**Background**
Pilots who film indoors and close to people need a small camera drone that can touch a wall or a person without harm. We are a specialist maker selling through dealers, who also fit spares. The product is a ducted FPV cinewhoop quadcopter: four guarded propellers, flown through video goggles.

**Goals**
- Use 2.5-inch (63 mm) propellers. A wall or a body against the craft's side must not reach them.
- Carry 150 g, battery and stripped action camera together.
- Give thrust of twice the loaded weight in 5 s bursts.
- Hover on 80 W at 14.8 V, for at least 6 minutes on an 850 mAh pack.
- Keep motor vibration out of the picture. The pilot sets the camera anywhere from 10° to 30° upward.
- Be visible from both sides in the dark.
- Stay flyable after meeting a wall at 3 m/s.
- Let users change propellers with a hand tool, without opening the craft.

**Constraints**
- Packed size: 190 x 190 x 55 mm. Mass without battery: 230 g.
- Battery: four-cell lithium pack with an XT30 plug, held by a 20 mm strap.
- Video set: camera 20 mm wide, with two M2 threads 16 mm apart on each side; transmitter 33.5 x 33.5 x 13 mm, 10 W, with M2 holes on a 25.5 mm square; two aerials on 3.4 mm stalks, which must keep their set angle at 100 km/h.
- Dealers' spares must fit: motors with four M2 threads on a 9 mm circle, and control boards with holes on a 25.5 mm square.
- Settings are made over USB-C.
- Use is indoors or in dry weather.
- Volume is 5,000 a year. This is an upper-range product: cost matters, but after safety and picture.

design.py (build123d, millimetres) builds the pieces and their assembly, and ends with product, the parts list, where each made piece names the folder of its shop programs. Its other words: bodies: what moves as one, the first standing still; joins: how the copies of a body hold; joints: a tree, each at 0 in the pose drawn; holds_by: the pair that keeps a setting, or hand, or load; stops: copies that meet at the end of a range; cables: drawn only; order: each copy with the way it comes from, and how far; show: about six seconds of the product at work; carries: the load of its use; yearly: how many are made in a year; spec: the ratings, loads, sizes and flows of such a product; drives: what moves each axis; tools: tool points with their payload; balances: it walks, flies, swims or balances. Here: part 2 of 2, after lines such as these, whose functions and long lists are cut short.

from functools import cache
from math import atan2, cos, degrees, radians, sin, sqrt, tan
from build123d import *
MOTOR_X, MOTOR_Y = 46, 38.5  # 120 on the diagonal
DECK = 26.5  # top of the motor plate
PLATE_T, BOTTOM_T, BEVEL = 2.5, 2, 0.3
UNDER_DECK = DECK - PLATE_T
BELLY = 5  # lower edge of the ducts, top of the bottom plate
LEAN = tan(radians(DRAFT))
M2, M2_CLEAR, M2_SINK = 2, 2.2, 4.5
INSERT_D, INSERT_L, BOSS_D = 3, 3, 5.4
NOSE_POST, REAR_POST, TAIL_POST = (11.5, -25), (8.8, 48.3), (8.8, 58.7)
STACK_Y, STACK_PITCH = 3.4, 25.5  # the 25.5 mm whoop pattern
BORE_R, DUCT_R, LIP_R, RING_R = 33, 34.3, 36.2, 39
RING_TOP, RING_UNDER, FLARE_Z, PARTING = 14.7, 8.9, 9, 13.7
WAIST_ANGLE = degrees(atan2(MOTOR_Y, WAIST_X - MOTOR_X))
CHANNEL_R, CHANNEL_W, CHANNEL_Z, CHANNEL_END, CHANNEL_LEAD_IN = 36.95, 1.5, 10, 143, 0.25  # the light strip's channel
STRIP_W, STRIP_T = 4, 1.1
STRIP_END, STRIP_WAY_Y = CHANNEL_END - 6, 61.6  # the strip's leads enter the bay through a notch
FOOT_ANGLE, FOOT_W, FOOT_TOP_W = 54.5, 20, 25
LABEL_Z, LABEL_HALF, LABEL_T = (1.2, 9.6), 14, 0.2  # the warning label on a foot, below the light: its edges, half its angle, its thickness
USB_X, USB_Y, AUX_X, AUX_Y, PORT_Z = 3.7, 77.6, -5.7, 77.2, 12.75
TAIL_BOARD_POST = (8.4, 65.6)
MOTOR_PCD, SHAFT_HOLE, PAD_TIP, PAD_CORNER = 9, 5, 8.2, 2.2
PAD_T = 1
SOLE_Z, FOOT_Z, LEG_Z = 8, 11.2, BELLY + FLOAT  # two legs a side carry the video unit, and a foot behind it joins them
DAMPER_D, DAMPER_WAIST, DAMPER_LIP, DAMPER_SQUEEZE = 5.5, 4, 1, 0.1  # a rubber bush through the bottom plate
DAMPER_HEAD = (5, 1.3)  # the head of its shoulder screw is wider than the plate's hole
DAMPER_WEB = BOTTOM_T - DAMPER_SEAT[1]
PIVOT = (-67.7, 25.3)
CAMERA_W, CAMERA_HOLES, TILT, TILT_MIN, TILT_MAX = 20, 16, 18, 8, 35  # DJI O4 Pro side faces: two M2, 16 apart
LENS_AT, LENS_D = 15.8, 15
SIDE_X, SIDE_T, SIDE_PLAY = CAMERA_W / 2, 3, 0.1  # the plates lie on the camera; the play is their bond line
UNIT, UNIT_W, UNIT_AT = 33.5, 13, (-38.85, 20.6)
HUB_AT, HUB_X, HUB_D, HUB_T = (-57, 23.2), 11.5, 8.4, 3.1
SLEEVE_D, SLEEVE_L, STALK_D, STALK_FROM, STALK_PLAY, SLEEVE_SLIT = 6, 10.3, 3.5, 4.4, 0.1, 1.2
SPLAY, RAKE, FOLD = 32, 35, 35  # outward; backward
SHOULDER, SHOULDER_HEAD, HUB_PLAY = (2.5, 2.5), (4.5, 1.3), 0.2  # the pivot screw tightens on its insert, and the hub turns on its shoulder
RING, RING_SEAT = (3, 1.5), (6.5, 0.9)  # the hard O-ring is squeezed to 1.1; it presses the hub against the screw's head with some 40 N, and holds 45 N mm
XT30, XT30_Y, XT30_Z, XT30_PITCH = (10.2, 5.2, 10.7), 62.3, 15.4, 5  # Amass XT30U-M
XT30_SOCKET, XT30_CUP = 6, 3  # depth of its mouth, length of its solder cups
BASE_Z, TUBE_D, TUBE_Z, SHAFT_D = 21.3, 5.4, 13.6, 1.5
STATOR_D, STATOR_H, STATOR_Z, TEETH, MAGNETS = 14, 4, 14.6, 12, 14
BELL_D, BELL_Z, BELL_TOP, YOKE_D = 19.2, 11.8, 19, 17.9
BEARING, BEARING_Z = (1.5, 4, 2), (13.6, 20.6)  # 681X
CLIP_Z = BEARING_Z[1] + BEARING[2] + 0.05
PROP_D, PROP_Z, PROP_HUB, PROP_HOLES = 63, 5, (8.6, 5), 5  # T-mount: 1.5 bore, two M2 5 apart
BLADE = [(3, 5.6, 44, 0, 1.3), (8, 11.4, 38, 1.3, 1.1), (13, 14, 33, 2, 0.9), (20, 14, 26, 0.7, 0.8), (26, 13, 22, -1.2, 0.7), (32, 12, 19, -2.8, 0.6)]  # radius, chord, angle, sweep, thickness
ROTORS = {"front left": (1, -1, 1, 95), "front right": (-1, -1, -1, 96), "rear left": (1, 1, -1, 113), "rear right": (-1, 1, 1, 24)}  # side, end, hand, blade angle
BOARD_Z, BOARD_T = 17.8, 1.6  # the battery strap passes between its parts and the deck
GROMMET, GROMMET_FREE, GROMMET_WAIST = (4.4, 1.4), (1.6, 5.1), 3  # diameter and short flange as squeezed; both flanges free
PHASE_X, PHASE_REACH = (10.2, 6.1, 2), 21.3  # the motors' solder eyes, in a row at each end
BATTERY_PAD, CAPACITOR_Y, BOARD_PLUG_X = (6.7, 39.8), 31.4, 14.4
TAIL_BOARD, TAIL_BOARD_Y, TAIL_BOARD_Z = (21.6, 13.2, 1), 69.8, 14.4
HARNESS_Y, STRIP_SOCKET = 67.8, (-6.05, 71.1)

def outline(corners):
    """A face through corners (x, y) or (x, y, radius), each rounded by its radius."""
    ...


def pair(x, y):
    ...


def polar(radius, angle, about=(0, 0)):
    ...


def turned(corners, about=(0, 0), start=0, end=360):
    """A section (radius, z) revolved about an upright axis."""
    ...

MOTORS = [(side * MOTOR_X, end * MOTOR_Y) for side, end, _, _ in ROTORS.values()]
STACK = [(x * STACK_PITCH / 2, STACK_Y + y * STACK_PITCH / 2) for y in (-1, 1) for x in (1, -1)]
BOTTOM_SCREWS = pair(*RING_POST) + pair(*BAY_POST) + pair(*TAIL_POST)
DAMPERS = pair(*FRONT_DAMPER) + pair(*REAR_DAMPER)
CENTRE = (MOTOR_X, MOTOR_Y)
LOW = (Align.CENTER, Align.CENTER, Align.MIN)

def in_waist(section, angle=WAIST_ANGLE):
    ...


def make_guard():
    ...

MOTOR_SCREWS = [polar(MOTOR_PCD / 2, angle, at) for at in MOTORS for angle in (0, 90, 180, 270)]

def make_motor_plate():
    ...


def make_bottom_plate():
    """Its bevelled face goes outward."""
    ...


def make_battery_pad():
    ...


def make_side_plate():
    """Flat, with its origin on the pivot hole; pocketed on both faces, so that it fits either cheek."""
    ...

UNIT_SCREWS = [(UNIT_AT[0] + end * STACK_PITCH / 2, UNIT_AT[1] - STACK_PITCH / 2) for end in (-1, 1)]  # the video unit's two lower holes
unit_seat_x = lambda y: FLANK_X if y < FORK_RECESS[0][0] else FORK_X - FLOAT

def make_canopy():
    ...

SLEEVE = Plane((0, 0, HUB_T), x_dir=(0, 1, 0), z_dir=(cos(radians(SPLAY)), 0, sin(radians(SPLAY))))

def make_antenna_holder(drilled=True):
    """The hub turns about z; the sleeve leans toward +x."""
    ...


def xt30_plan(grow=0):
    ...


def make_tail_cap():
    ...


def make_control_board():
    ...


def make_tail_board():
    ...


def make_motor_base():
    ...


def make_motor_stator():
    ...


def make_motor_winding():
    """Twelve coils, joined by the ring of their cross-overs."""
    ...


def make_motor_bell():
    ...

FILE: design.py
def make_motor_magnets():
    """The steel yoke with its fourteen magnets."""
    with BuildPart() as p:
        with BuildSketch(Plane.XY.offset(STATOR_Z - 0.3)):
            Circle(8.35)
            Circle(STATOR_D / 2 + 0.15, mode=Mode.SUBTRACT)
            with PolarLocations(7.7, MAGNETS):
                Rectangle(2, 0.45, mode=Mode.SUBTRACT)
        extrude(amount=STATOR_H + 0.6)
        add(turned([(8.3, STATOR_Z - 0.8), (YOKE_D / 2, STATOR_Z - 0.8), (YOKE_D / 2, BELL_TOP + 0.15), (8.45, BELL_TOP + 0.15), (8.45, BELL_TOP - 0.4), (8.3, BELL_TOP - 0.4)]))
    return p.part


def make_motor_shaft():
    r = SHAFT_D / 2
    with BuildPart() as p:
        revolve(Plane.XZ * outline([(0, 6), (r, 6, 0.2), (r, CLIP_Z), (0.55, CLIP_Z), (0.55, CLIP_Z + 0.3), (r, CLIP_Z + 0.3), (r, 23.9, 0.2), (0, 23.9)]), Axis.Z)
    return p.part


def make_motor_clip():
    with BuildPart() as p:
        with BuildSketch(Plane.XY.offset(CLIP_Z)):
            Circle(1.4)
            Circle(0.55, mode=Mode.SUBTRACT)
            with Locations((1, 0)):
                Rectangle(2, 0.9, mode=Mode.SUBTRACT)
        extrude(amount=0.3)
    return p.part


def make_motor_bearing():
    r0, r1, h = BEARING[0] / 2 + 0.01, BEARING[1] / 2, BEARING[2]
    with BuildPart() as p:
        revolve(Plane.XZ * outline([(r0, 0), (1.1, 0), (1.1, 0.15), (1.65, 0.15), (1.65, 0), (r1, 0), (r1, h), (1.65, h), (1.65, h - 0.15), (1.1, h - 0.15), (1.1, h), (r0, h)]), Axis.Z)
    return p.part


# ================================================================ Other bought parts

@cache
def make_propeller_ccw():
    sections = []
    for radius, chord, angle, sweep, thick in BLADE:
        lead, trail = Vector(chord / 2, 0), Vector(-chord / 2, 0)
        foil = Wire([Edge.make_three_point_arc(lead, (0, thick + 0.02 * chord), trail), Edge.make_three_point_arc(trail, (0, 0.02 * chord), lead)])
        sections.append(Plane.YZ.offset(radius) * Pos(sweep, 2 + 0.02 * radius) * Rot(0, 0, angle) * foil)
    blade = Solid.make_loft(sections) & Solid.make_cylinder(PROP_D / 2, 20, Plane.XY.offset(-10))
    with BuildPart() as p:
        Cylinder(PROP_HUB[0] / 2, PROP_HUB[1], align=LOW)
        with PolarLocations(0, 3):
            add(blade)
        Hole(SHAFT_D / 2)
        with Locations(pair(PROP_HOLES / 2, 0)):
            Hole(1.05)
    return p.part


def make_propeller_cw():
    return mirror(make_propeller_ccw(), Plane.XZ)


def make_camera():
    """It looks along -y; the origin is on the pivot."""
    face = lambda u: Plane.XZ.offset(u).shift_origin((0, -u, -CAMERA_HOLES / 2))
    with BuildPart() as p:
        with BuildSketch(face(-4.5)):
            RectangleRounded(CAMERA_W, CAMERA_W, 1.6)
        extrude(amount=8)
        with BuildSketch(face(-4.5)):
            RectangleRounded(12.4, 16, 1.5)
        extrude(amount=-4.5, taper=8)
        with BuildSketch(face(3.5)):
            Circle(9.3)
        extrude(amount=4.5)
        with BuildSketch(face(8)):
            Circle(10.4)
            Rectangle(19, 30, mode=Mode.INTERSECT)
        extrude(amount=LENS_AT - 8)
        with BuildSketch(face(LENS_AT - 3)) as bezel:
            Circle(11)
            Rectangle(19, 21.6, mode=Mode.INTERSECT)
            fillet(bezel.vertices().filter_by(lambda v: abs(v.X) > 9), 3)
        extrude(amount=3)
        with BuildSketch(face(LENS_AT)):  # the hood's two petals
            Circle(10.8)
            Circle(9.7, mode=Mode.SUBTRACT)
            Rectangle(11.5, 30, mode=Mode.INTERSECT)
        extrude(amount=1.6)
        with BuildSketch(face(LENS_AT)):
            Circle(LENS_D / 2)
        extrude(amount=-2, mode=Mode.SUBTRACT)
        with Locations([Plane((side * CAMERA_W / 2, 0, z), z_dir=(side, 0, 0)) for side in (1, -1) for z in (0, -CAMERA_HOLES)]):
            Hole(M2 / 2, 3.5)
    return p.part


def make_lens():
    with BuildPart() as p:
        revolve(Plane.XZ * outline([(0, 0), (LENS_D / 2, 0), (LENS_D / 2, 1.5), (6.8, 1.5), (6.6, 1.1), (3, 0.9), (2.8, 1.4), (2.4, 1.4), (1.4, 1.9, 3), (0, 1.9)]), Axis.Z)
    return p.part


def make_video_unit():
    """It stands on edge; the origin is its centre."""
    with BuildPart() as p:
        with BuildSketch(Plane.YZ):
            RectangleRounded(UNIT, UNIT, 2.5)
            with GridLocations(STACK_PITCH, STACK_PITCH, 2, 2):
                Circle(M2 / 2, mode=Mode.SUBTRACT)
        extrude(amount=UNIT_W / 2, both=True)
        with BuildSketch(Plane.XY.offset(UNIT / 2)):  # louvres, USB-C port, button and lamp
            with Locations((2.2, 1.4)), GridLocations(0, 1.85, 1, 14):
                Rectangle(3.6, 0.9)
            with Locations((-2.8, 0.5)):
                SlotOverall(8.4, 2.4, rotation=90)
            with Locations((-2.2, -10.2), (-3.4, -7.4)):
                Rectangle(3, 1.6)
        extrude(amount=-2.5, mode=Mode.SUBTRACT)
        for side in (1, -1):  # cooling ribs
            with BuildSketch(Plane.YZ.offset(side * UNIT_W / 2)), Locations((0, -5)), GridLocations(2.8, 0, 8, 1):
                Rectangle(1.4, 14)
            extrude(amount=-side * 0.7, mode=Mode.SUBTRACT)
    return p.part


def make_antenna():
    """Along z from the hub's centre."""
    r = (STALK_D - STALK_PLAY) / 2
    with BuildPart() as p:
        add(turned([(0, STALK_FROM), (r, STALK_FROM), (r, 40), (3.1, 40, 0.4), (3.1, 42.2), (5.9, 42.2, 1), (7, 45.4), (7, 45.6), (6.8, 45.7), (7, 45.8), (6.4, 56.6, 1.1), (0, 56.6)]))
        with Locations((7.05, 0, 47.5), (-7.05, 0, 47.5)):
            Box(1.7, 1.3, 12, align=LOW, mode=Mode.SUBTRACT)
    return p.part


def make_light_strip():
    back = CHANNEL_R - CHANNEL_W / 2 + 0.05  # its printed back lies on the channel's inner wall, and it shines outward
    section = [(back + a * STRIP_T, CHANNEL_Z + b * STRIP_W) for a, b in ((1, 0), (0, 0), (0, 1), (1, 1))]
    with BuildPart() as p:
        add([turned(section, CENTRE, -WAIST_ANGLE, STRIP_END), in_waist(section)])
        mirror(about=Plane.XZ)
    return p.part


def make_warning_label():
    """It lies round the outer face of a foot."""
    face = [(RING_R - LEAN * (PARTING - z), z) for z in LABEL_Z]
    with BuildPart() as p:
        add(turned([*face, *[(r + LABEL_T, z) for r, z in reversed(face)]], CENTRE, FOOT_ANGLE - LABEL_HALF, FOOT_ANGLE + LABEL_HALF))
    return p.part


def make_battery_plug():
    with BuildPart() as p:
        extrude(outline(xt30_plan()), XT30[2])
        extrude(Pos(0, 0, XT30[2]) * outline(xt30_plan(-0.55)), -XT30_SOCKET, mode=Mode.SUBTRACT)
        with Locations(pair(XT30_PITCH / 2, 0)):
            Hole(1)
    return p.part


def make_plug_pin():
    tip = XT30[2] - 1
    with BuildPart() as p:
        revolve(Plane.XZ * outline([(0, -XT30_CUP), (1.2, -XT30_CUP), (1.2, 0), (1, 0), (1, tip, 0.6), (0, tip)]), Axis.Z)
    return p.part


def make_usb_socket():
    """Its mouth faces +y at the origin."""
    with BuildPart() as p:
        with BuildSketch(Plane.XZ):
            RectangleRounded(8.94, 3.26, 1.45)
        extrude(amount=7.3)
        with BuildSketch(Plane.XZ):
            RectangleRounded(8.34, 2.56, 1.2)
        extrude(amount=6.2, mode=Mode.SUBTRACT)
        with Locations((0, -4, 0)):
            Box(6.7, 5, 0.7)
    return p.part


def make_aux_socket():
    with BuildPart() as p:
        with BuildSketch(Plane.XZ):
            Rectangle(6, 2.9)
        extrude(amount=4.3)
        with BuildSketch(Plane.XZ):
            Rectangle(4.9, 1.9)
        extrude(amount=3, mode=Mode.SUBTRACT)
    return p.part


def make_capacitor():
    with BuildPart() as p:
        revolve(Plane.XZ * outline([(0, 0), (4, 0, 0.5), (4, -1.2), (3.7, -1.6), (4, -2), (4, -11.5, 0.5), (0, -11.5)]), Axis.Z)
    return p.part


def make_grommet():
    """z = 0 is the board's face on the short flange's side."""
    r, short, long = GROMMET[0] / 2, *GROMMET_FREE
    with BuildPart() as p:
        revolve(Plane.XZ * outline([(1, -short), (r, -short, 0.3), (r, 0), (GROMMET_WAIST / 2, 0), (GROMMET_WAIST / 2, BOARD_T), (r, BOARD_T), (r, BOARD_T + long, 0.3), (1, BOARD_T + long)]), Axis.Z)
    return p.part


def make_damper():
    """Drawn free; z = 0 is the top of the bottom plate."""
    bore, r, waist = SHOULDER[0] / 2, DAMPER_D / 2, DAMPER_WAIST / 2
    low, high = -DAMPER_WEB - DAMPER_LIP - DAMPER_SQUEEZE, SOLE_Z - BELLY + 2 * DAMPER_SQUEEZE
    with BuildPart() as p:
        revolve(Plane.XZ * outline([(bore, low), (r, low, 0.5), (r, -DAMPER_WEB), (waist, -DAMPER_WEB), (waist, 0), (r, 0), (r, high, 0.8), (bore, high)]), Axis.Z)
    return p.part


def make_friction_ring():
    with BuildPart() as p:
        Torus(sum(RING) / 2, RING[1] / 2)
    return p.part


def make_screw(length, sunk=False):
    """M2 with a hex socket: countersunk (ISO 10642) or with a button head."""
    head = [(1, -1.24), (M2_SINK / 2 - 0.01, 0), (0, 0)] if sunk else [(1, 0), (1.75, 0), (1.75, 0.85, 0.8), (0.95, 1.2), (0, 1.2)]
    with BuildPart() as p:
        add(turned([(0, -length), (0.8, -length), (1, 0.2 - length), *head]))
        with BuildSketch(Plane.XY.offset(head[-1][1])):
            RegularPolygon(0.65 if sunk else 0.75, 6, major_radius=False)
        extrude(amount=-0.9, mode=Mode.SUBTRACT)
    return p.part


def make_shoulder_screw(length, head, crown=0.3):
    """M2 with a hex socket; z = 0 is the shoulder's seat."""
    d, (head_d, head_h) = SHOULDER[0], head
    with BuildPart() as p:
        revolve(Plane.XZ * outline([(0, -INSERT_L), (0.8, -INSERT_L), (1, 0.2 - INSERT_L), (1, 0), (d / 2, 0), (d / 2, length), (head_d / 2, length), (head_d / 2, length + head_h, crown), (0, length + head_h)]), Axis.Z)
        with BuildSketch(Plane.XY.offset(length + head_h)):
            RegularPolygon(0.75, 6, major_radius=False)
        extrude(amount=-1, mode=Mode.SUBTRACT)
    return p.part


def make_insert():
    with BuildPart() as p:
        revolve(Plane.XZ * outline([(1, 0), (INSERT_D / 2, 0), (INSERT_D / 2, -INSERT_L), (1, -INSERT_L)]), Axis.Z)
    return p.part


def make_nut():
    with BuildPart() as p:
        with BuildSketch():
            RegularPolygon(2, 6, major_radius=False)
            Circle(M2 / 2, mode=Mode.SUBTRACT)
        extrude(amount=1.6)
        revolve(Plane.XZ * outline([(M2 / 2, 1.6), (1.9, 1.6), (1.6, 2.2), (M2 / 2, 2.2)]), Axis.Z)
    return p.part


# ================================================================ Places

UP_SIDE_DOWN = Rot(180, 0, 0)
CAMERA = Pos(0, *PIVOT) * Rot(-TILT, 0, 0)
outward = lambda side, x, y, z: Location(Plane((side * x, y, z), x_dir=(0, 1, 0), z_dir=(side, 0, 0)))
holder_at = lambda side: Location(Plane((side * (HUB_X + HUB_PLAY), *HUB_AT), x_dir=(0, sin(radians(RAKE)), cos(radians(RAKE))), z_dir=(side, 0, 0)))
ROTOR_PLACES = [Pos(side * MOTOR_X, end * MOTOR_Y) * Rot(0, 0, angle) for side, end, _, angle in ROTORS.values()]
GUIDE_AT = polar(CAMERA_HOLES, -90 - TILT, PIVOT)
GUIDE_SHOULDER, DAMPER_SHOULDER = SIDE_T + 0.1, SOLE_Z - BELLY + DAMPER_WEB + DAMPER_LIP

if __name__ == "__main__":
    base, stator, winding, bearing = make_motor_base(), make_motor_stator(), make_motor_winding(), make_motor_bearing()
    bell, magnets, shaft, clip = make_motor_bell(), make_motor_magnets(), make_motor_shaft(), make_motor_clip()
    side_plate, holder, antenna = make_side_plate(), make_antenna_holder(), make_antenna()
    strip, grommet, damper, ring, plug_pin = make_light_strip(), make_grommet(), make_damper(), make_friction_ring(), make_plug_pin()
    button4, button5, button6, button8, sunk6, sunk14 = make_screw(4), make_screw(5), make_screw(6), make_screw(8), make_screw(6, True), make_screw(14, True)
    hub_screw, guide_screw, damper_screw = make_shoulder_screw(SHOULDER[1], SHOULDER_HEAD), make_shoulder_screw(GUIDE_SHOULDER, (3.8, 1.2), 0.9), make_shoulder_screw(DAMPER_SHOULDER, DAMPER_HEAD)
    insert, nut, ccw, cw, label = make_insert(), make_nut(), make_propeller_ccw(), make_propeller_cw(), make_warning_label()
    flat = lambda x: Location(Plane.YZ.offset(x).shift_origin((x, *PIVOT)))
    assembly = Compound(children=[
        Location() * make_guard(),  # Guard-1
        Pos(0, 0, UNDER_DECK) * make_motor_plate(),  # Motor plate-1
        Pos(0, 0, BELLY) * Rot(0, 180, 0) * make_bottom_plate(),  # Bottom plate-1
        Pos(0, 0, DECK) * make_battery_pad(),  # Battery pad-1
        Location() * make_canopy(),  # Canopy-1
        Location() * make_tail_cap(),  # Tail cap-1
        *[flat(x) * side_plate for x in (SIDE_X, -SIDE_X - SIDE_T)],  # Side plate
        *[holder_at(side) * holder for side in (1, -1)],  # Antenna holder
        Pos(0, 0, BOARD_Z) * make_control_board(),  # Control board-1
        Pos(0, 0, TAIL_BOARD_Z) * make_tail_board(),  # Tail board-1
        *[Pos(*at) * base for at in MOTORS],  # Motor base
        *[Pos(*at) * stator for at in MOTORS],  # Motor stator
        *[Pos(*at) * winding for at in MOTORS],  # Motor winding
        *[Pos(*at, z) * bearing for at in MOTORS for z in BEARING_Z],  # Motor bearing
        *[place * bell for place in ROTOR_PLACES],  # Motor bell
        *[place * magnets for place in ROTOR_PLACES],  # Motor magnets
        *[place * shaft for place in ROTOR_PLACES],  # Motor shaft
        *[place * clip for place in ROTOR_PLACES],  # Motor clip
        *[ROTOR_PLACES[k] * Pos(0, 0, PROP_Z) * ccw for k in (0, 3)],  # Propeller CCW
        *[ROTOR_PLACES[k] * Pos(0, 0, PROP_Z) * cw for k in (1, 2)],  # Propeller CW
        *[place * Pos(*at, PROP_Z) * UP_SIDE_DOWN * button8 for place in ROTOR_PLACES for at in pair(PROP_HOLES / 2, 0)],  # Propeller screw
        *[Pos(*at, DECK) * button5 for at in MOTOR_SCREWS],  # Motor screw
        CAMERA * make_camera(),  # Camera-1
        CAMERA * Pos(0, 2 - LENS_AT, -CAMERA_HOLES / 2) * Rot(90, 0, 0) * make_lens(),  # Lens-1
        *[outward(side, SIDE_X + SIDE_T, *PIVOT) * button6 for side in (1, -1)],  # Camera screw
        *[outward(side, SIDE_X, *GUIDE_AT) * guide_screw for side in (1, -1)],  # Guide screw
        Pos(0, *UNIT_AT) * make_video_unit(),  # Video unit-1
        *[outward(side, unit_seat_x(y), y, z) * button5 for side in (1, -1) for y, z in UNIT_SCREWS],  # Unit screw
        *[holder_at(side) * Location(SLEEVE) * Rot(0, 0, 90 + side * 105) * antenna for side in (1, -1)],  # Antenna
        *[holder_at(side) * Pos(0, 0, (RING_SEAT[1] - HUB_PLAY) / 2) * ring for side in (1, -1)],  # Friction ring
        *[outward(side, HUB_X, *HUB_AT) * hub_screw for side in (1, -1)],  # Hub screw
        *[outward(side, HUB_X, *HUB_AT) * insert for side in (1, -1)],  # Hub insert
        *[Rot(0, 0, angle) * strip for angle in (0, 180)],  # Light strip
        *[Rot(0, 0, angle) * label for angle in (0, 180)],  # Warning label
        Pos(0, XT30_Y, XT30_Z) * make_battery_plug(),  # Battery plug-1
        *[Pos(*at, XT30_Z) * plug_pin for at in pair(XT30_PITCH / 2, XT30_Y)],  # Plug pin
        Pos(USB_X, USB_Y, TAIL_BOARD_Z - 1.63) * make_usb_socket(),  # USB socket-1
        Pos(AUX_X, AUX_Y, TAIL_BOARD_Z - 1.45) * make_aux_socket(),  # Aux socket-1

        Pos(0, CAPACITOR_Y, BOARD_Z) * make_capacitor(),  # Capacitor-1
        *[Pos(*at, BOARD_Z) * grommet for at in STACK],  # Grommet
        *[Pos(*at, BELLY) * damper for at in DAMPERS],  # Damper
        *[Pos(*at, SOLE_Z) * UP_SIDE_DOWN * damper_screw for at in DAMPERS],  # Damper screw
        *[Pos(*at, SOLE_Z) * UP_SIDE_DOWN * insert for at in DAMPERS],  # Damper insert
        *[Pos(*at, DECK) * sunk14 for at in STACK],  # Long screw
        *[Pos(*at, DECK) * sunk6 for at in pair(*REAR_POST) + pair(*TAIL_POST) + pair(*NOSE_POST)],  # Deck screw
        *[Pos(*at, BELLY - BOTTOM_T) * UP_SIDE_DOWN * button5 for at in BOTTOM_SCREWS],  # Bottom screw
        *[Pos(*at, TAIL_BOARD_Z + TAIL_BOARD[2]) * button4 for at in pair(*TAIL_BOARD_POST)],  # Board screw
        *[Pos(*at, BOARD_Z - GROMMET[1]) * UP_SIDE_DOWN * nut for at in STACK],  # Nut
        *[Pos(*at, z) * insert for post, z in ((NOSE_POST, UNDER_DECK), (REAR_POST, UNDER_DECK), (TAIL_POST, UNDER_DECK), (TAIL_BOARD_POST, TAIL_BOARD_Z)) for at in pair(*post)],  # Insert
        *[Pos(*at, BELLY) * UP_SIDE_DOWN * insert for at in BOTTOM_SCREWS],  # Insert
    ])


def copies(name, *numbers):
    return [f"{name}-{n}" for n in numbers]


def upto(name, last, first=1):
    return copies(name, *range(first, last + 1))


def cable(d, colour, points, bodies=()):
    """A lead through points, each passed in the direction from the one before to the one after; the first ones may ride on other bodies."""
    spots = [Vector(p) for p in points]
    ways = [((spots[min(k + 1, len(spots) - 1)] - p).normalized() if k < len(spots) - 1 else Vector()) + ((p - spots[k - 1]).normalized() if k else Vector()) for k, p in enumerate(spots)]
    rounded = lambda v: [round(c, 2) for c in v]
    return {"d": d, "finish": f"{colour} rubber", "through": [[bodies[k] if k < len(bodies) else "frame", rounded(p), rounded(w.normalized())] for k, (p, w) in enumerate(zip(spots, ways))]}


def motor_lead(side, end, phase):
    """From the winding, under the strut and over the bay's wall to its solder eye."""
    k, top, run = (1 - phase) * 1.55, BOARD_Z + BOARD_T, UNDER_DECK - 0.8
    eye, low = (PHASE_X[phase], STACK_Y + end * PHASE_REACH), run - (0 if k else 1.3)
    if end < 0:
        way = [(43.1 - k * 0.7, -35.3 - k * 0.7, 20.2), (40.8 - k * 0.7, -32.3 - k * 0.7, 21), (36.8 - k * 0.7, -27 - k * 0.7, run - 0.5), (25.5 - k * 0.7, -15.5 - k * 0.7, run), (20.5, -13.2 - k, run), (15.5, -14.4 - k, run)]
    else:
        way = [(42.9 - k * 0.7, 35.4 + k * 0.7, 20.2), (40.2 - k * 0.7, 32.7 + k * 0.7, 21), (36 - k * 0.7, 28.5 + k * 0.7, run - 0.5), (24.6 - k * 0.7, 17.1 + k * 0.7, run), (20.3 - k * 0.2, 15.2 + k, run), (16.3 + k * 0.3, 18 + k * 0.3, low), (13.6 + k * 0.3, 20.8 + k * 0.4, low)]
    return cable(1.5, "black", [(side * x, y, z) for x, y, z in [*way, (eye[0] + 1.4, eye[1] - end * 1.2, top + 2), (*eye, top)]])


def antenna_lead(side):
    foot = (holder_at(side) * Location(SLEEVE) * Pos(0, 0, STALK_FROM)).position
    way = [(16.1, -56.4, 23.6), (15.8, -56.6, 19.6), (13.8, -54.4, 17), (10.7, -50, 16.2), (9, -46.2, 12.4), (UNIT_W / 2, -43.2, 11.2)]
    return cable(1.1, "black", [foot, *[(side * x, y, z) for x, y, z in way]], [ANTENNAS[side]])


def strip_lead(side):
    on_ring = lambda angle, z: (*polar(CHANNEL_R, angle, CENTRE), z)
    way = [on_ring(STRIP_END, 12), on_ring(STRIP_END + 2.8, 10.2), on_ring(STRIP_END + 4.5, 7.6), (14.6, STRIP_WAY_Y, 6.2), (12, STRIP_WAY_Y + 0.1, 6.4), (10.4, 61.9, 7.2), (10.2, 62.1, 10), (10.3, 62.2, 14), (10, 62.4, 19.5)]
    x, y, top = STRIP_SOCKET[0] + side * 1.5, STRIP_SOCKET[1], TAIL_BOARD_Z + TAIL_BOARD[2]
    over = [(8.6, 65, 22.6), (6, 68.4, 23), (0, 69.8, 23.1), (x + 1, y - 0.4, 22.6)] if side > 0 else [(-8.8, 65, 22.4), (-8, 68.6, 23.1), (x, y - 0.6, 22.4)]
    return cable(0.8, "red", [*[(side * a, b, c) for a, b, c in way], *over, (x, y, top + 2.5)])


def battery_lead(side, colour):
    x, (pad_x, pad_y) = XT30_PITCH / 2, BATTERY_PAD
    way = [(x, XT30_Y, XT30_Z - XT30_CUP), (x, XT30_Y - 1.4, 10), (x + 0.3, XT30_Y - 4.2, 8), (x + 0.6, XT30_Y - 8.4, 7.2), (x + 1.1, pad_y + 7, 8.1), (pad_x - 1, pad_y + 2.2, 10.8), (pad_x, pad_y + 0.2, 14.8), (pad_x, pad_y, BOARD_Z)]
    return cable(2.9, colour, [(side * x, y, z) for x, y, z in way])


ANTENNAS = {1: "left antenna", -1: "right antenna"}
MOTOR = "1404 3650 KV brushless outrunner motor, 14.8 V 150 W"
CAMERA_UNIT, PLUG = "DJI O4 Pro camera module", "XT30U-M battery plug 15 A, 30 A peak"
SMOKE, DARK_SMOKE = "#48494b clear plastic", "#404244 translucent plastic"
PLATE_STOCK, PLATE_FINISH = "aluminium 7075-T6", "#1c1c1e anodised aluminium"
PROPELLERS = ["Propeller CCW-1", "Propeller CW-1", "Propeller CW-2", "Propeller CCW-2"]
fixed_parts = lambda n: [*copies("Motor base", n), *copies("Motor stator", n), *copies("Motor winding", n), *copies("Motor bearing", 2 * n - 1, 2 * n)]
turning_parts = lambda n: [f"Motor {part}-{n}" for part in ("bell", "magnets", "shaft", "clip")]
thread = lambda start, end, male=False: {"male": male, "d": M2, "pitch": 0.4, "from": list(start), "to": list(end)}
PATCH = "with nylon locking patch"  # liquid thread-locker would craze the polycarbonate
sunk = lambda length: {"bought": f"M2x{length} countersunk socket screw {PATCH}", "finish": "blackened steel", "material": "steel", "threads": [thread((0, 0, -1.24), (0, 0, -length), True)]}
button = lambda length: {"bought": f"M2x{length} button head socket screw {PATCH}", "finish": "#55524c steel", "material": "steel", "threads": [thread((0, 0, 0), (0, 0, -length), True)]}
shouldered = lambda length, finish="blackened steel": {"bought": f"M2x3 shoulder screw, shoulder {SHOULDER[0]} x {length:g}, {PATCH}", "finish": finish, "material": "steel", "threads": [thread((0, 0, 0), (0, 0, -INSERT_L), True)]}
motor_part = lambda finish, material, grams, **more: {"bought": MOTOR, "finish": finish, "material": material, "grams": grams, **more}
propeller = lambda hand: {"bought": f"D63 three-blade propeller, 63 mm, {hand}", "finish": "clear", "material": "PC", "grams": 1.4}
spin = lambda turns: {f"{name} rotor": hand * 360 * turns for name, (_, _, hand, _) in ROTORS.items()}
ABOVE, BELOW = [0, 0, 1], [0, 0, -1]
put = lambda names, way=None, travel=20: {"put": names, **({"from": way, "travel": travel} if way else {})}
each_side = lambda names, travel=12: [put(names(n), [side, 0, 0], travel) for n, side in ((1, 1), (2, -1))]
sleeve_way = lambda side: [side * sin(radians(SPLAY)), cos(radians(SPLAY)) * sin(radians(RAKE)), cos(radians(SPLAY)) * cos(radians(RAKE))]

product = {
    "name": "C2501 ducted FPV cinewhoop quadcopter",
    "yearly": 5000,
    "pieces": {
        "Guard": {"folder": "guard", "material": "PC", "finish": SMOKE},
        "Canopy": {"folder": "canopy", "material": "PC", "finish": DARK_SMOKE},
        "Tail cap": {"folder": "tail_cap", "material": "PC", "finish": DARK_SMOKE},
        "Antenna holder": {"folder": "antenna_holder", "material": "PC", "finish": DARK_SMOKE},
        "Motor plate": {"folder": "motor_plate", "material": PLATE_STOCK, "finish": PLATE_FINISH},
        "Bottom plate": {"folder": "bottom_plate", "material": PLATE_STOCK, "finish": PLATE_FINISH},
        "Side plate": {"folder": "side_plate", "material": PLATE_STOCK, "finish": PLATE_FINISH},
        "Battery pad": {"folder": "battery_pad", "material": "rubber EPDM", "finish": "#202022 rubber"},
        "Control board": {"folder": "control_board", "material": "FR4", "finish": "black plastic"},
        "Tail board": {"folder": "tail_board", "material": "FR4", "finish": "black plastic"},
        "Motor base": motor_part("#2a2a2c paint", "aluminium", 0.9, threads=[thread((*at, UNDER_DECK), (*at, BASE_Z)) for at in (polar(MOTOR_PCD / 2, a) for a in (0, 90, 180, 270))]),
        "Motor stator": motor_part("#4f7a22 paint", "steel", 2),
        "Motor winding": motor_part("copper", "copper", 1.7),
        "Motor bearing": motor_part("steel", "steel", 0.13),
        "Motor bell": motor_part("#1e1e20 paint", "aluminium", 1.4, threads=[thread((*at, PROP_Z + PROP_HUB[1]), (*at, 13.1)) for at in pair(PROP_HOLES / 2, 0)]),
        "Motor magnets": motor_part("nickel", "steel", 2.8),
        "Motor shaft": motor_part("steel", "steel", 0.24),
        "Motor clip": motor_part("steel", "steel", 0.01),
        "Propeller CCW": propeller("anticlockwise"),
        "Propeller CW": propeller("clockwise"),
        "Camera": {"bought": CAMERA_UNIT, "finish": "#2c2c2e paint", "material": "aluminium", "grams": 15.5,
                   "threads": [thread((side * CAMERA_W / 2, 0, z), (side * (CAMERA_W / 2 - 3.5), 0, z)) for side in (1, -1) for z in (0, -CAMERA_HOLES)]},
        "Lens": {"bought": CAMERA_UNIT, "finish": "#050608 gloss paint", "material": "glass", "grams": 0.5},
        "Video unit": {"bought": "DJI O4 Pro video transmitter and control receiver, 9 V 10 W", "finish": "#232325 paint", "material": "aluminium", "grams": 16,
                       "threads": [thread((UNIT_W / 2, y - UNIT_AT[0], z - UNIT_AT[1]), (-UNIT_W / 2, y - UNIT_AT[0], z - UNIT_AT[1])) for y, z in UNIT_SCREWS]},
        "Antenna": {"bought": "5.8 GHz lollipop antenna with its coaxial lead", "finish": "#262628 plastic", "material": "ABS", "grams": 2.3},
        "Light strip": {"bought": "RGB LED strip on a flexible circuit, 4 mm, 5 V 2 W", "finish": "#c4c2ba plastic", "material": "polyimide", "grams": 1.8},
        "Warning label": {"bought": "self-adhesive label 19 x 8.4, printed PULL PACK BEFORE REACHING IN. NEVER CATCH OR FLY OVER HEADS", "finish": "#e2b21c plastic", "material": "PC", "grams": 0.04},
        "Battery plug": {"bought": PLUG, "finish": "black plastic", "material": "PA6", "grams": 0.3},
        "Plug pin": {"bought": PLUG, "finish": "gold", "material": "brass", "grams": 0.3},
        "USB socket": {"bought": "USB-C receptacle, 16 pins", "finish": "nickel", "material": "steel", "grams": 0.6},
        "Aux socket": {"bought": "JST SM04B-SRSS-TB socket", "finish": "#e6e2d6 plastic", "material": "PA6", "grams": 0.1},
        "Capacitor": {"bought": "polymer electrolytic capacitor 470 uF 25 V, 4.6 A ripple, 8 x 11.5", "finish": "black plastic", "material": "aluminium", "grams": 1.1},
        "Grommet": {"bought": "M2 anti-vibration grommet, 4.4 x 8.3", "finish": "black rubber", "material": "silicone"},
        "Damper": {"bought": "anti-vibration grommet, 5.5 x 5.3, bore 2.5", "finish": "black rubber", "material": "silicone"},
        "Friction ring": {"bought": "ORING 3x1.5 90 Shore A", "finish": "black rubber", "material": "rubber NBR"},
        "Motor screw": button(5), "Propeller screw": button(8), "Camera screw": button(6), "Bottom screw": button(5), "Board screw": button(4), "Unit screw": button(5),
        "Hub screw": shouldered(SHOULDER[1]), "Guide screw": shouldered(GUIDE_SHOULDER, "#55524c steel"), "Damper screw": shouldered(DAMPER_SHOULDER),
        "Long screw": sunk(14), "Deck screw": sunk(6),
        "Nut": {"bought": "ISO10511 M2"},
        "Insert": {"bought": "INSERT M2x3"},
        "Hub insert": {"bought": "INSERT M2x3"},
        "Damper insert": {"bought": "INSERT M2x3"},
    },
    "bodies": {
        "frame": ["Guard-1"],
        **{f"{name} rotor": [*turning_parts(n), PROPELLERS[n - 1], *copies("Propeller screw", 2 * n - 1, 2 * n)] for n, name in enumerate(ROTORS, 1)},
        "camera": ["Camera-1", "Lens-1", *upto("Camera screw", 2), *upto("Guide screw", 2)],
        **{name: [f"Antenna holder-{n}", f"Antenna-{n}"] for n, name in enumerate(ANTENNAS.values(), 1)},
    },
    # The battery plug needs no join: it is shut in between the guard's ledges and the cap's lip.
    "joins": [
        # The inserts are knurled and melted in, not pressed cold
        *[[insert, "Guard-1", "press"] for insert in upto("Insert", 14)],
        *[[insert, "Canopy-1", "press"] for insert in upto("Hub insert", 2) + upto("Damper insert", 4)],
        # Grommets and dampers are pulled through their holes, and their flanges spring out behind
        *[[grommet, "Control board-1", "snap"] for grommet in upto("Grommet", 4)],
        *[[damper, "Bottom plate-1", "snap"] for damper in upto("Damper", 4)],
        # The strips drop dry into their channels, and a bead of clear silicone over them fills the mouth
        *[[strip, "Guard-1", "glue"] for strip in upto("Light strip", 2)],
        # self-adhesive
        ["Battery pad-1", "Motor plate-1", "glue"],
        *[[label, "Guard-1", "glue"] for label in upto("Warning label", 2)],
        # epoxy
        *[[plate, "Canopy-1", "glue"] for plate in upto("Side plate", 2)],
        *[[f"Antenna-{n}", f"Antenna holder-{n}", "glue"] for n in (1, 2)],
        ["Capacitor-1", "Control board-1", "solder"],
        ["USB socket-1", "Tail board-1", "solder"],
        ["Aux socket-1", "Tail board-1", "solder"],
    ],
    "joints": [
        *[{"name": f"{name} rotor", "type": "hinge", "on": "frame", "moves": f"{name} rotor", "at": [*at, STATOR_Z], "axis": ABOVE} for name, at in zip(ROTORS, MOTORS)],
        # The two upper screws, which a straight driver reaches above the rings, clamp the side plates to the camera. The lower ones are tight on their shoulders, and run in the slots that give the range.
        {"name": "camera tilt", "type": "hinge", "on": "frame", "moves": "camera", "at": [0, *PIVOT], "axis": [-1, 0, 0], "range": [TILT_MIN - TILT, TILT_MAX - TILT], "holds_by": ["Side plate-1", "Camera-1"]},
        *[{"name": f"{name} fold", "type": "hinge", "on": "frame", "moves": name, "at": [side * HUB_X, *HUB_AT], "axis": [-1, 0, 0], "range": [-FOLD, FOLD], "holds_by": [f"Friction ring-{n}", f"Antenna holder-{n}"]}
          for n, (side, name) in enumerate(ANTENNAS.items(), 1)],
    ],
    "stops": [
        *[{"joint": "camera tilt", "at": end - TILT, "between": ["Guide screw-1", "Side plate-1"]} for end in (TILT_MIN, TILT_MAX)],
        *[{"joint": f"{name} fold", "at": end, "between": [f"Antenna holder-{n}", "Canopy-1"]} for n, name in enumerate(ANTENNAS.values(), 1) for end in (-FOLD, FOLD)],
    ],
    # 3650 rpm/V gives 2.6 mN m an ampere: 10 A rated, 15 A peak, 54,000 rpm unloaded at 14.8 V
    "drives": [{"joint": f"{name} rotor", "by": [f"Motor stator-{n}", f"Motor magnets-{n}"], "rated": 0.026, "peak": 0.039, "speed": 324000} for n, name in enumerate(ROTORS, 1)],
    "tools": [{"on": "Motor plate-1", "at": [0, 18, DECK + PAD_T], "payload_kg": 0.15}],  # the pack, where it balances the nose, and a stripped action camera
    "balances": True,
    "carries": [{"on": ["Battery pad-1"], "newtons": 6.5}],  # 848 g at take-off, less the craft
    # Rails. VBAT: the buyer's 4S pack, 14.8 V (16.8 V full), through the XT30, two 16 AWG leads with heat-shrink on their cups, and a 0.5 milliohm shunt; a TVS, the can and 16 ceramics steady it.
    #   By the estimate it gives 9.7 A in hover, where 80 W would be 5.4 A. The processor reads the shunt through U14, and eases the throttle to allow the XT30's 30 A peak for 10 s and its 15 A for good;
    #   one motor at a time may take its 15 A peak. At 50 A, as when a propeller jams, U14 shuts all four bridges through their over-current inputs.
    #   9 V 2 A: step-down U10, to the video unit. 5 V 2 A: step-down U9, to the tail board and the light strips. 3.3 V 0.5 A: regulator U13, to the speed controllers.
    #   3.3 V 0.25 A: regulator U11, to the processor and all on its bus: the sensors, the log memory and the overlay chip. Two diodes feed it from 5 V or from USB, which powers nothing else.
    # Each motor: its own controller (U1 to U4) and six transistors, three soldered 24 AWG silicone leads; back-EMF, compared with a star of resistors, stands for an encoder, and braking is electrical.
    # Gyro, barometer, overlay chip and log memory are on the control board. The video unit (six-core lead, keyed plug) feeds the camera and the antennas by coaxial leads.
    # Tail board (nine-core lead, wired pin to pin, keyed plug): USB with its ESD array, receiver socket, buzzer, and one keyed plug that takes the crimped contacts of both light strips' three-core leads once they are threaded in.
    # Stop: the radio's arming switch; pulling the pack cuts everything.
    "cables": [
        *[motor_lead(side, end, phase) for side, end, _, _ in ROTORS.values() for phase in range(3)],
        battery_lead(1, "red"), battery_lead(-1, "black"),
        cable(2.4, "grey", [(BOARD_PLUG_X, STACK_Y, BOARD_Z - 2.5), (BOARD_PLUG_X, STACK_Y - 0.5, 12.5), (12.5, -2, 8.5), (6, -7, 9), (1.5, -12.5, 12.8), (0, -17.5, 13.8), (0, UNIT_AT[0] + UNIT / 2, 14)]),
        cable(2.4, "grey", [(-BOARD_PLUG_X, STACK_Y, BOARD_Z - 2.5), (-BOARD_PLUG_X, STACK_Y + 0.5, 12.5), (-13, 9.5, 8.2), (-9, 22, 7), (-6.5, 32, 7), (-1.5, 40, 7.4), (0, 48, 6.8), (0, 57.5, 6.6), (0, 61.8, 8.2), (0, 64.3, 10.6), (0, 66.7, 12.7), (0, HARNESS_Y, TAIL_BOARD_Z)]),
        cable(1.4, "black", [(CAMERA * Pos(0, 6.8, -0.3)).position, (0, -61.6, 27), (0, -60.6, 31.4), (0, UNIT_AT[0] - UNIT / 2, 33.6)], ["camera"]),
        *[lead(side) for lead in (antenna_lead, strip_lead) for side in (1, -1)],
    ],
    "order": [
        put(["Motor plate-1"]),
        *[put(fixed_parts(n) + turning_parts(n), BELOW) for n in (1, 2, 3, 4)],
        put(upto("Motor screw", 16), ABOVE),
        {"group": "board", "steps": [put(["Control board-1"]), put(["Capacitor-1"], BELOW), put(upto("Grommet", 4), ABOVE)]},
        put(["@board"], BELOW, 30),
        put(upto("Long screw", 4), ABOVE),
        put(upto("Nut", 4), BELOW),
        {"group": "ports", "steps": [put(["Tail board-1"]), put(["USB socket-1", "Aux socket-1"], BELOW)]},
        {"group": "hull", "steps": [
            put(["Guard-1"]),
            put(upto("Insert", 8), ABOVE, 25),
            put(upto("Insert", 14, 9), BELOW),
            put(upto("Light strip", 2), ABOVE),
            {"put": ["@ports"], "path": [[0, -1.15, 0], [0, 0, 25]]},
            put(upto("Board screw", 2), ABOVE)]},
        put(["@hull"], BELOW, 45),
        put(copies("Deck screw", 1, 2, 5, 6), ABOVE),
        put(["Battery plug-1", *upto("Plug pin", 2)], ABOVE),
        put(["Tail cap-1"], ABOVE),
        put(copies("Deck screw", 3, 4), ABOVE),
        {"group": "nose", "steps": [
            put(["Canopy-1"]),
            *each_side(lambda n: [f"Hub insert-{n}"]),
            put(upto("Damper insert", 4), BELOW),
            put(["Video unit-1"], BELOW, 45),
            *each_side(lambda n: copies("Unit screw", 2 * n - 1, 2 * n)),
            *each_side(lambda n: [f"Side plate-{n}"]),
            put(["Camera-1", "Lens-1"], [0, -1, 0], 40),
            *each_side(lambda n: [f"Camera screw-{n}", f"Guide screw-{n}"]),
            *each_side(lambda n: [f"Friction ring-{n}"]),
            *each_side(lambda n: [f"Antenna holder-{n}"]),
            *each_side(lambda n: [f"Hub screw-{n}"], 15),
            *[put([f"Antenna-{n}"], sleeve_way(side)) for n, side in enumerate(ANTENNAS, 1)]]},
        put(["@nose"], [0, -1, 0], 70),
        {"group": "belly", "steps": [put(["Bottom plate-1"]), put(upto("Damper", 4), ABOVE)]},
        put(["@belly"], BELOW),
        put(upto("Bottom screw", 6) + upto("Damper screw", 4), BELOW),
        put(["Battery pad-1"], ABOVE),
        *[put([f"Warning label-{n}"], [*polar(side, FOOT_ANGLE), 0], 12) for n, side in ((1, 1), (2, -1))],
        put(PROPELLERS, BELOW),
        put(upto("Propeller screw", 8), BELOW),
    ],
    "show": [
        {"move": {f"{name} fold": FOLD for name in ANTENNAS.values()}, "seconds": 0.7},
        {"move": {"camera tilt": TILT_MIN - TILT, **{f"{name} fold": 0 for name in ANTENNAS.values()}}, "seconds": 0.8},
        {"light": True, "seconds": 0.3},
        {"move": {"camera tilt": TILT_MAX - TILT, **spin(2)}, "seconds": 1.5},
        {"move": {"camera tilt": 0, **spin(10)}, "seconds": 3, "steady": True},
    ],
    "spec": {"size": [170, 165, None], "grams": 189, "volts": 14.8, "watts": 80,  # watts in hover
             "mates": [["Motor plate-1", "PCD 9"], ["Control board-1", "holes 25.5"]]},
}
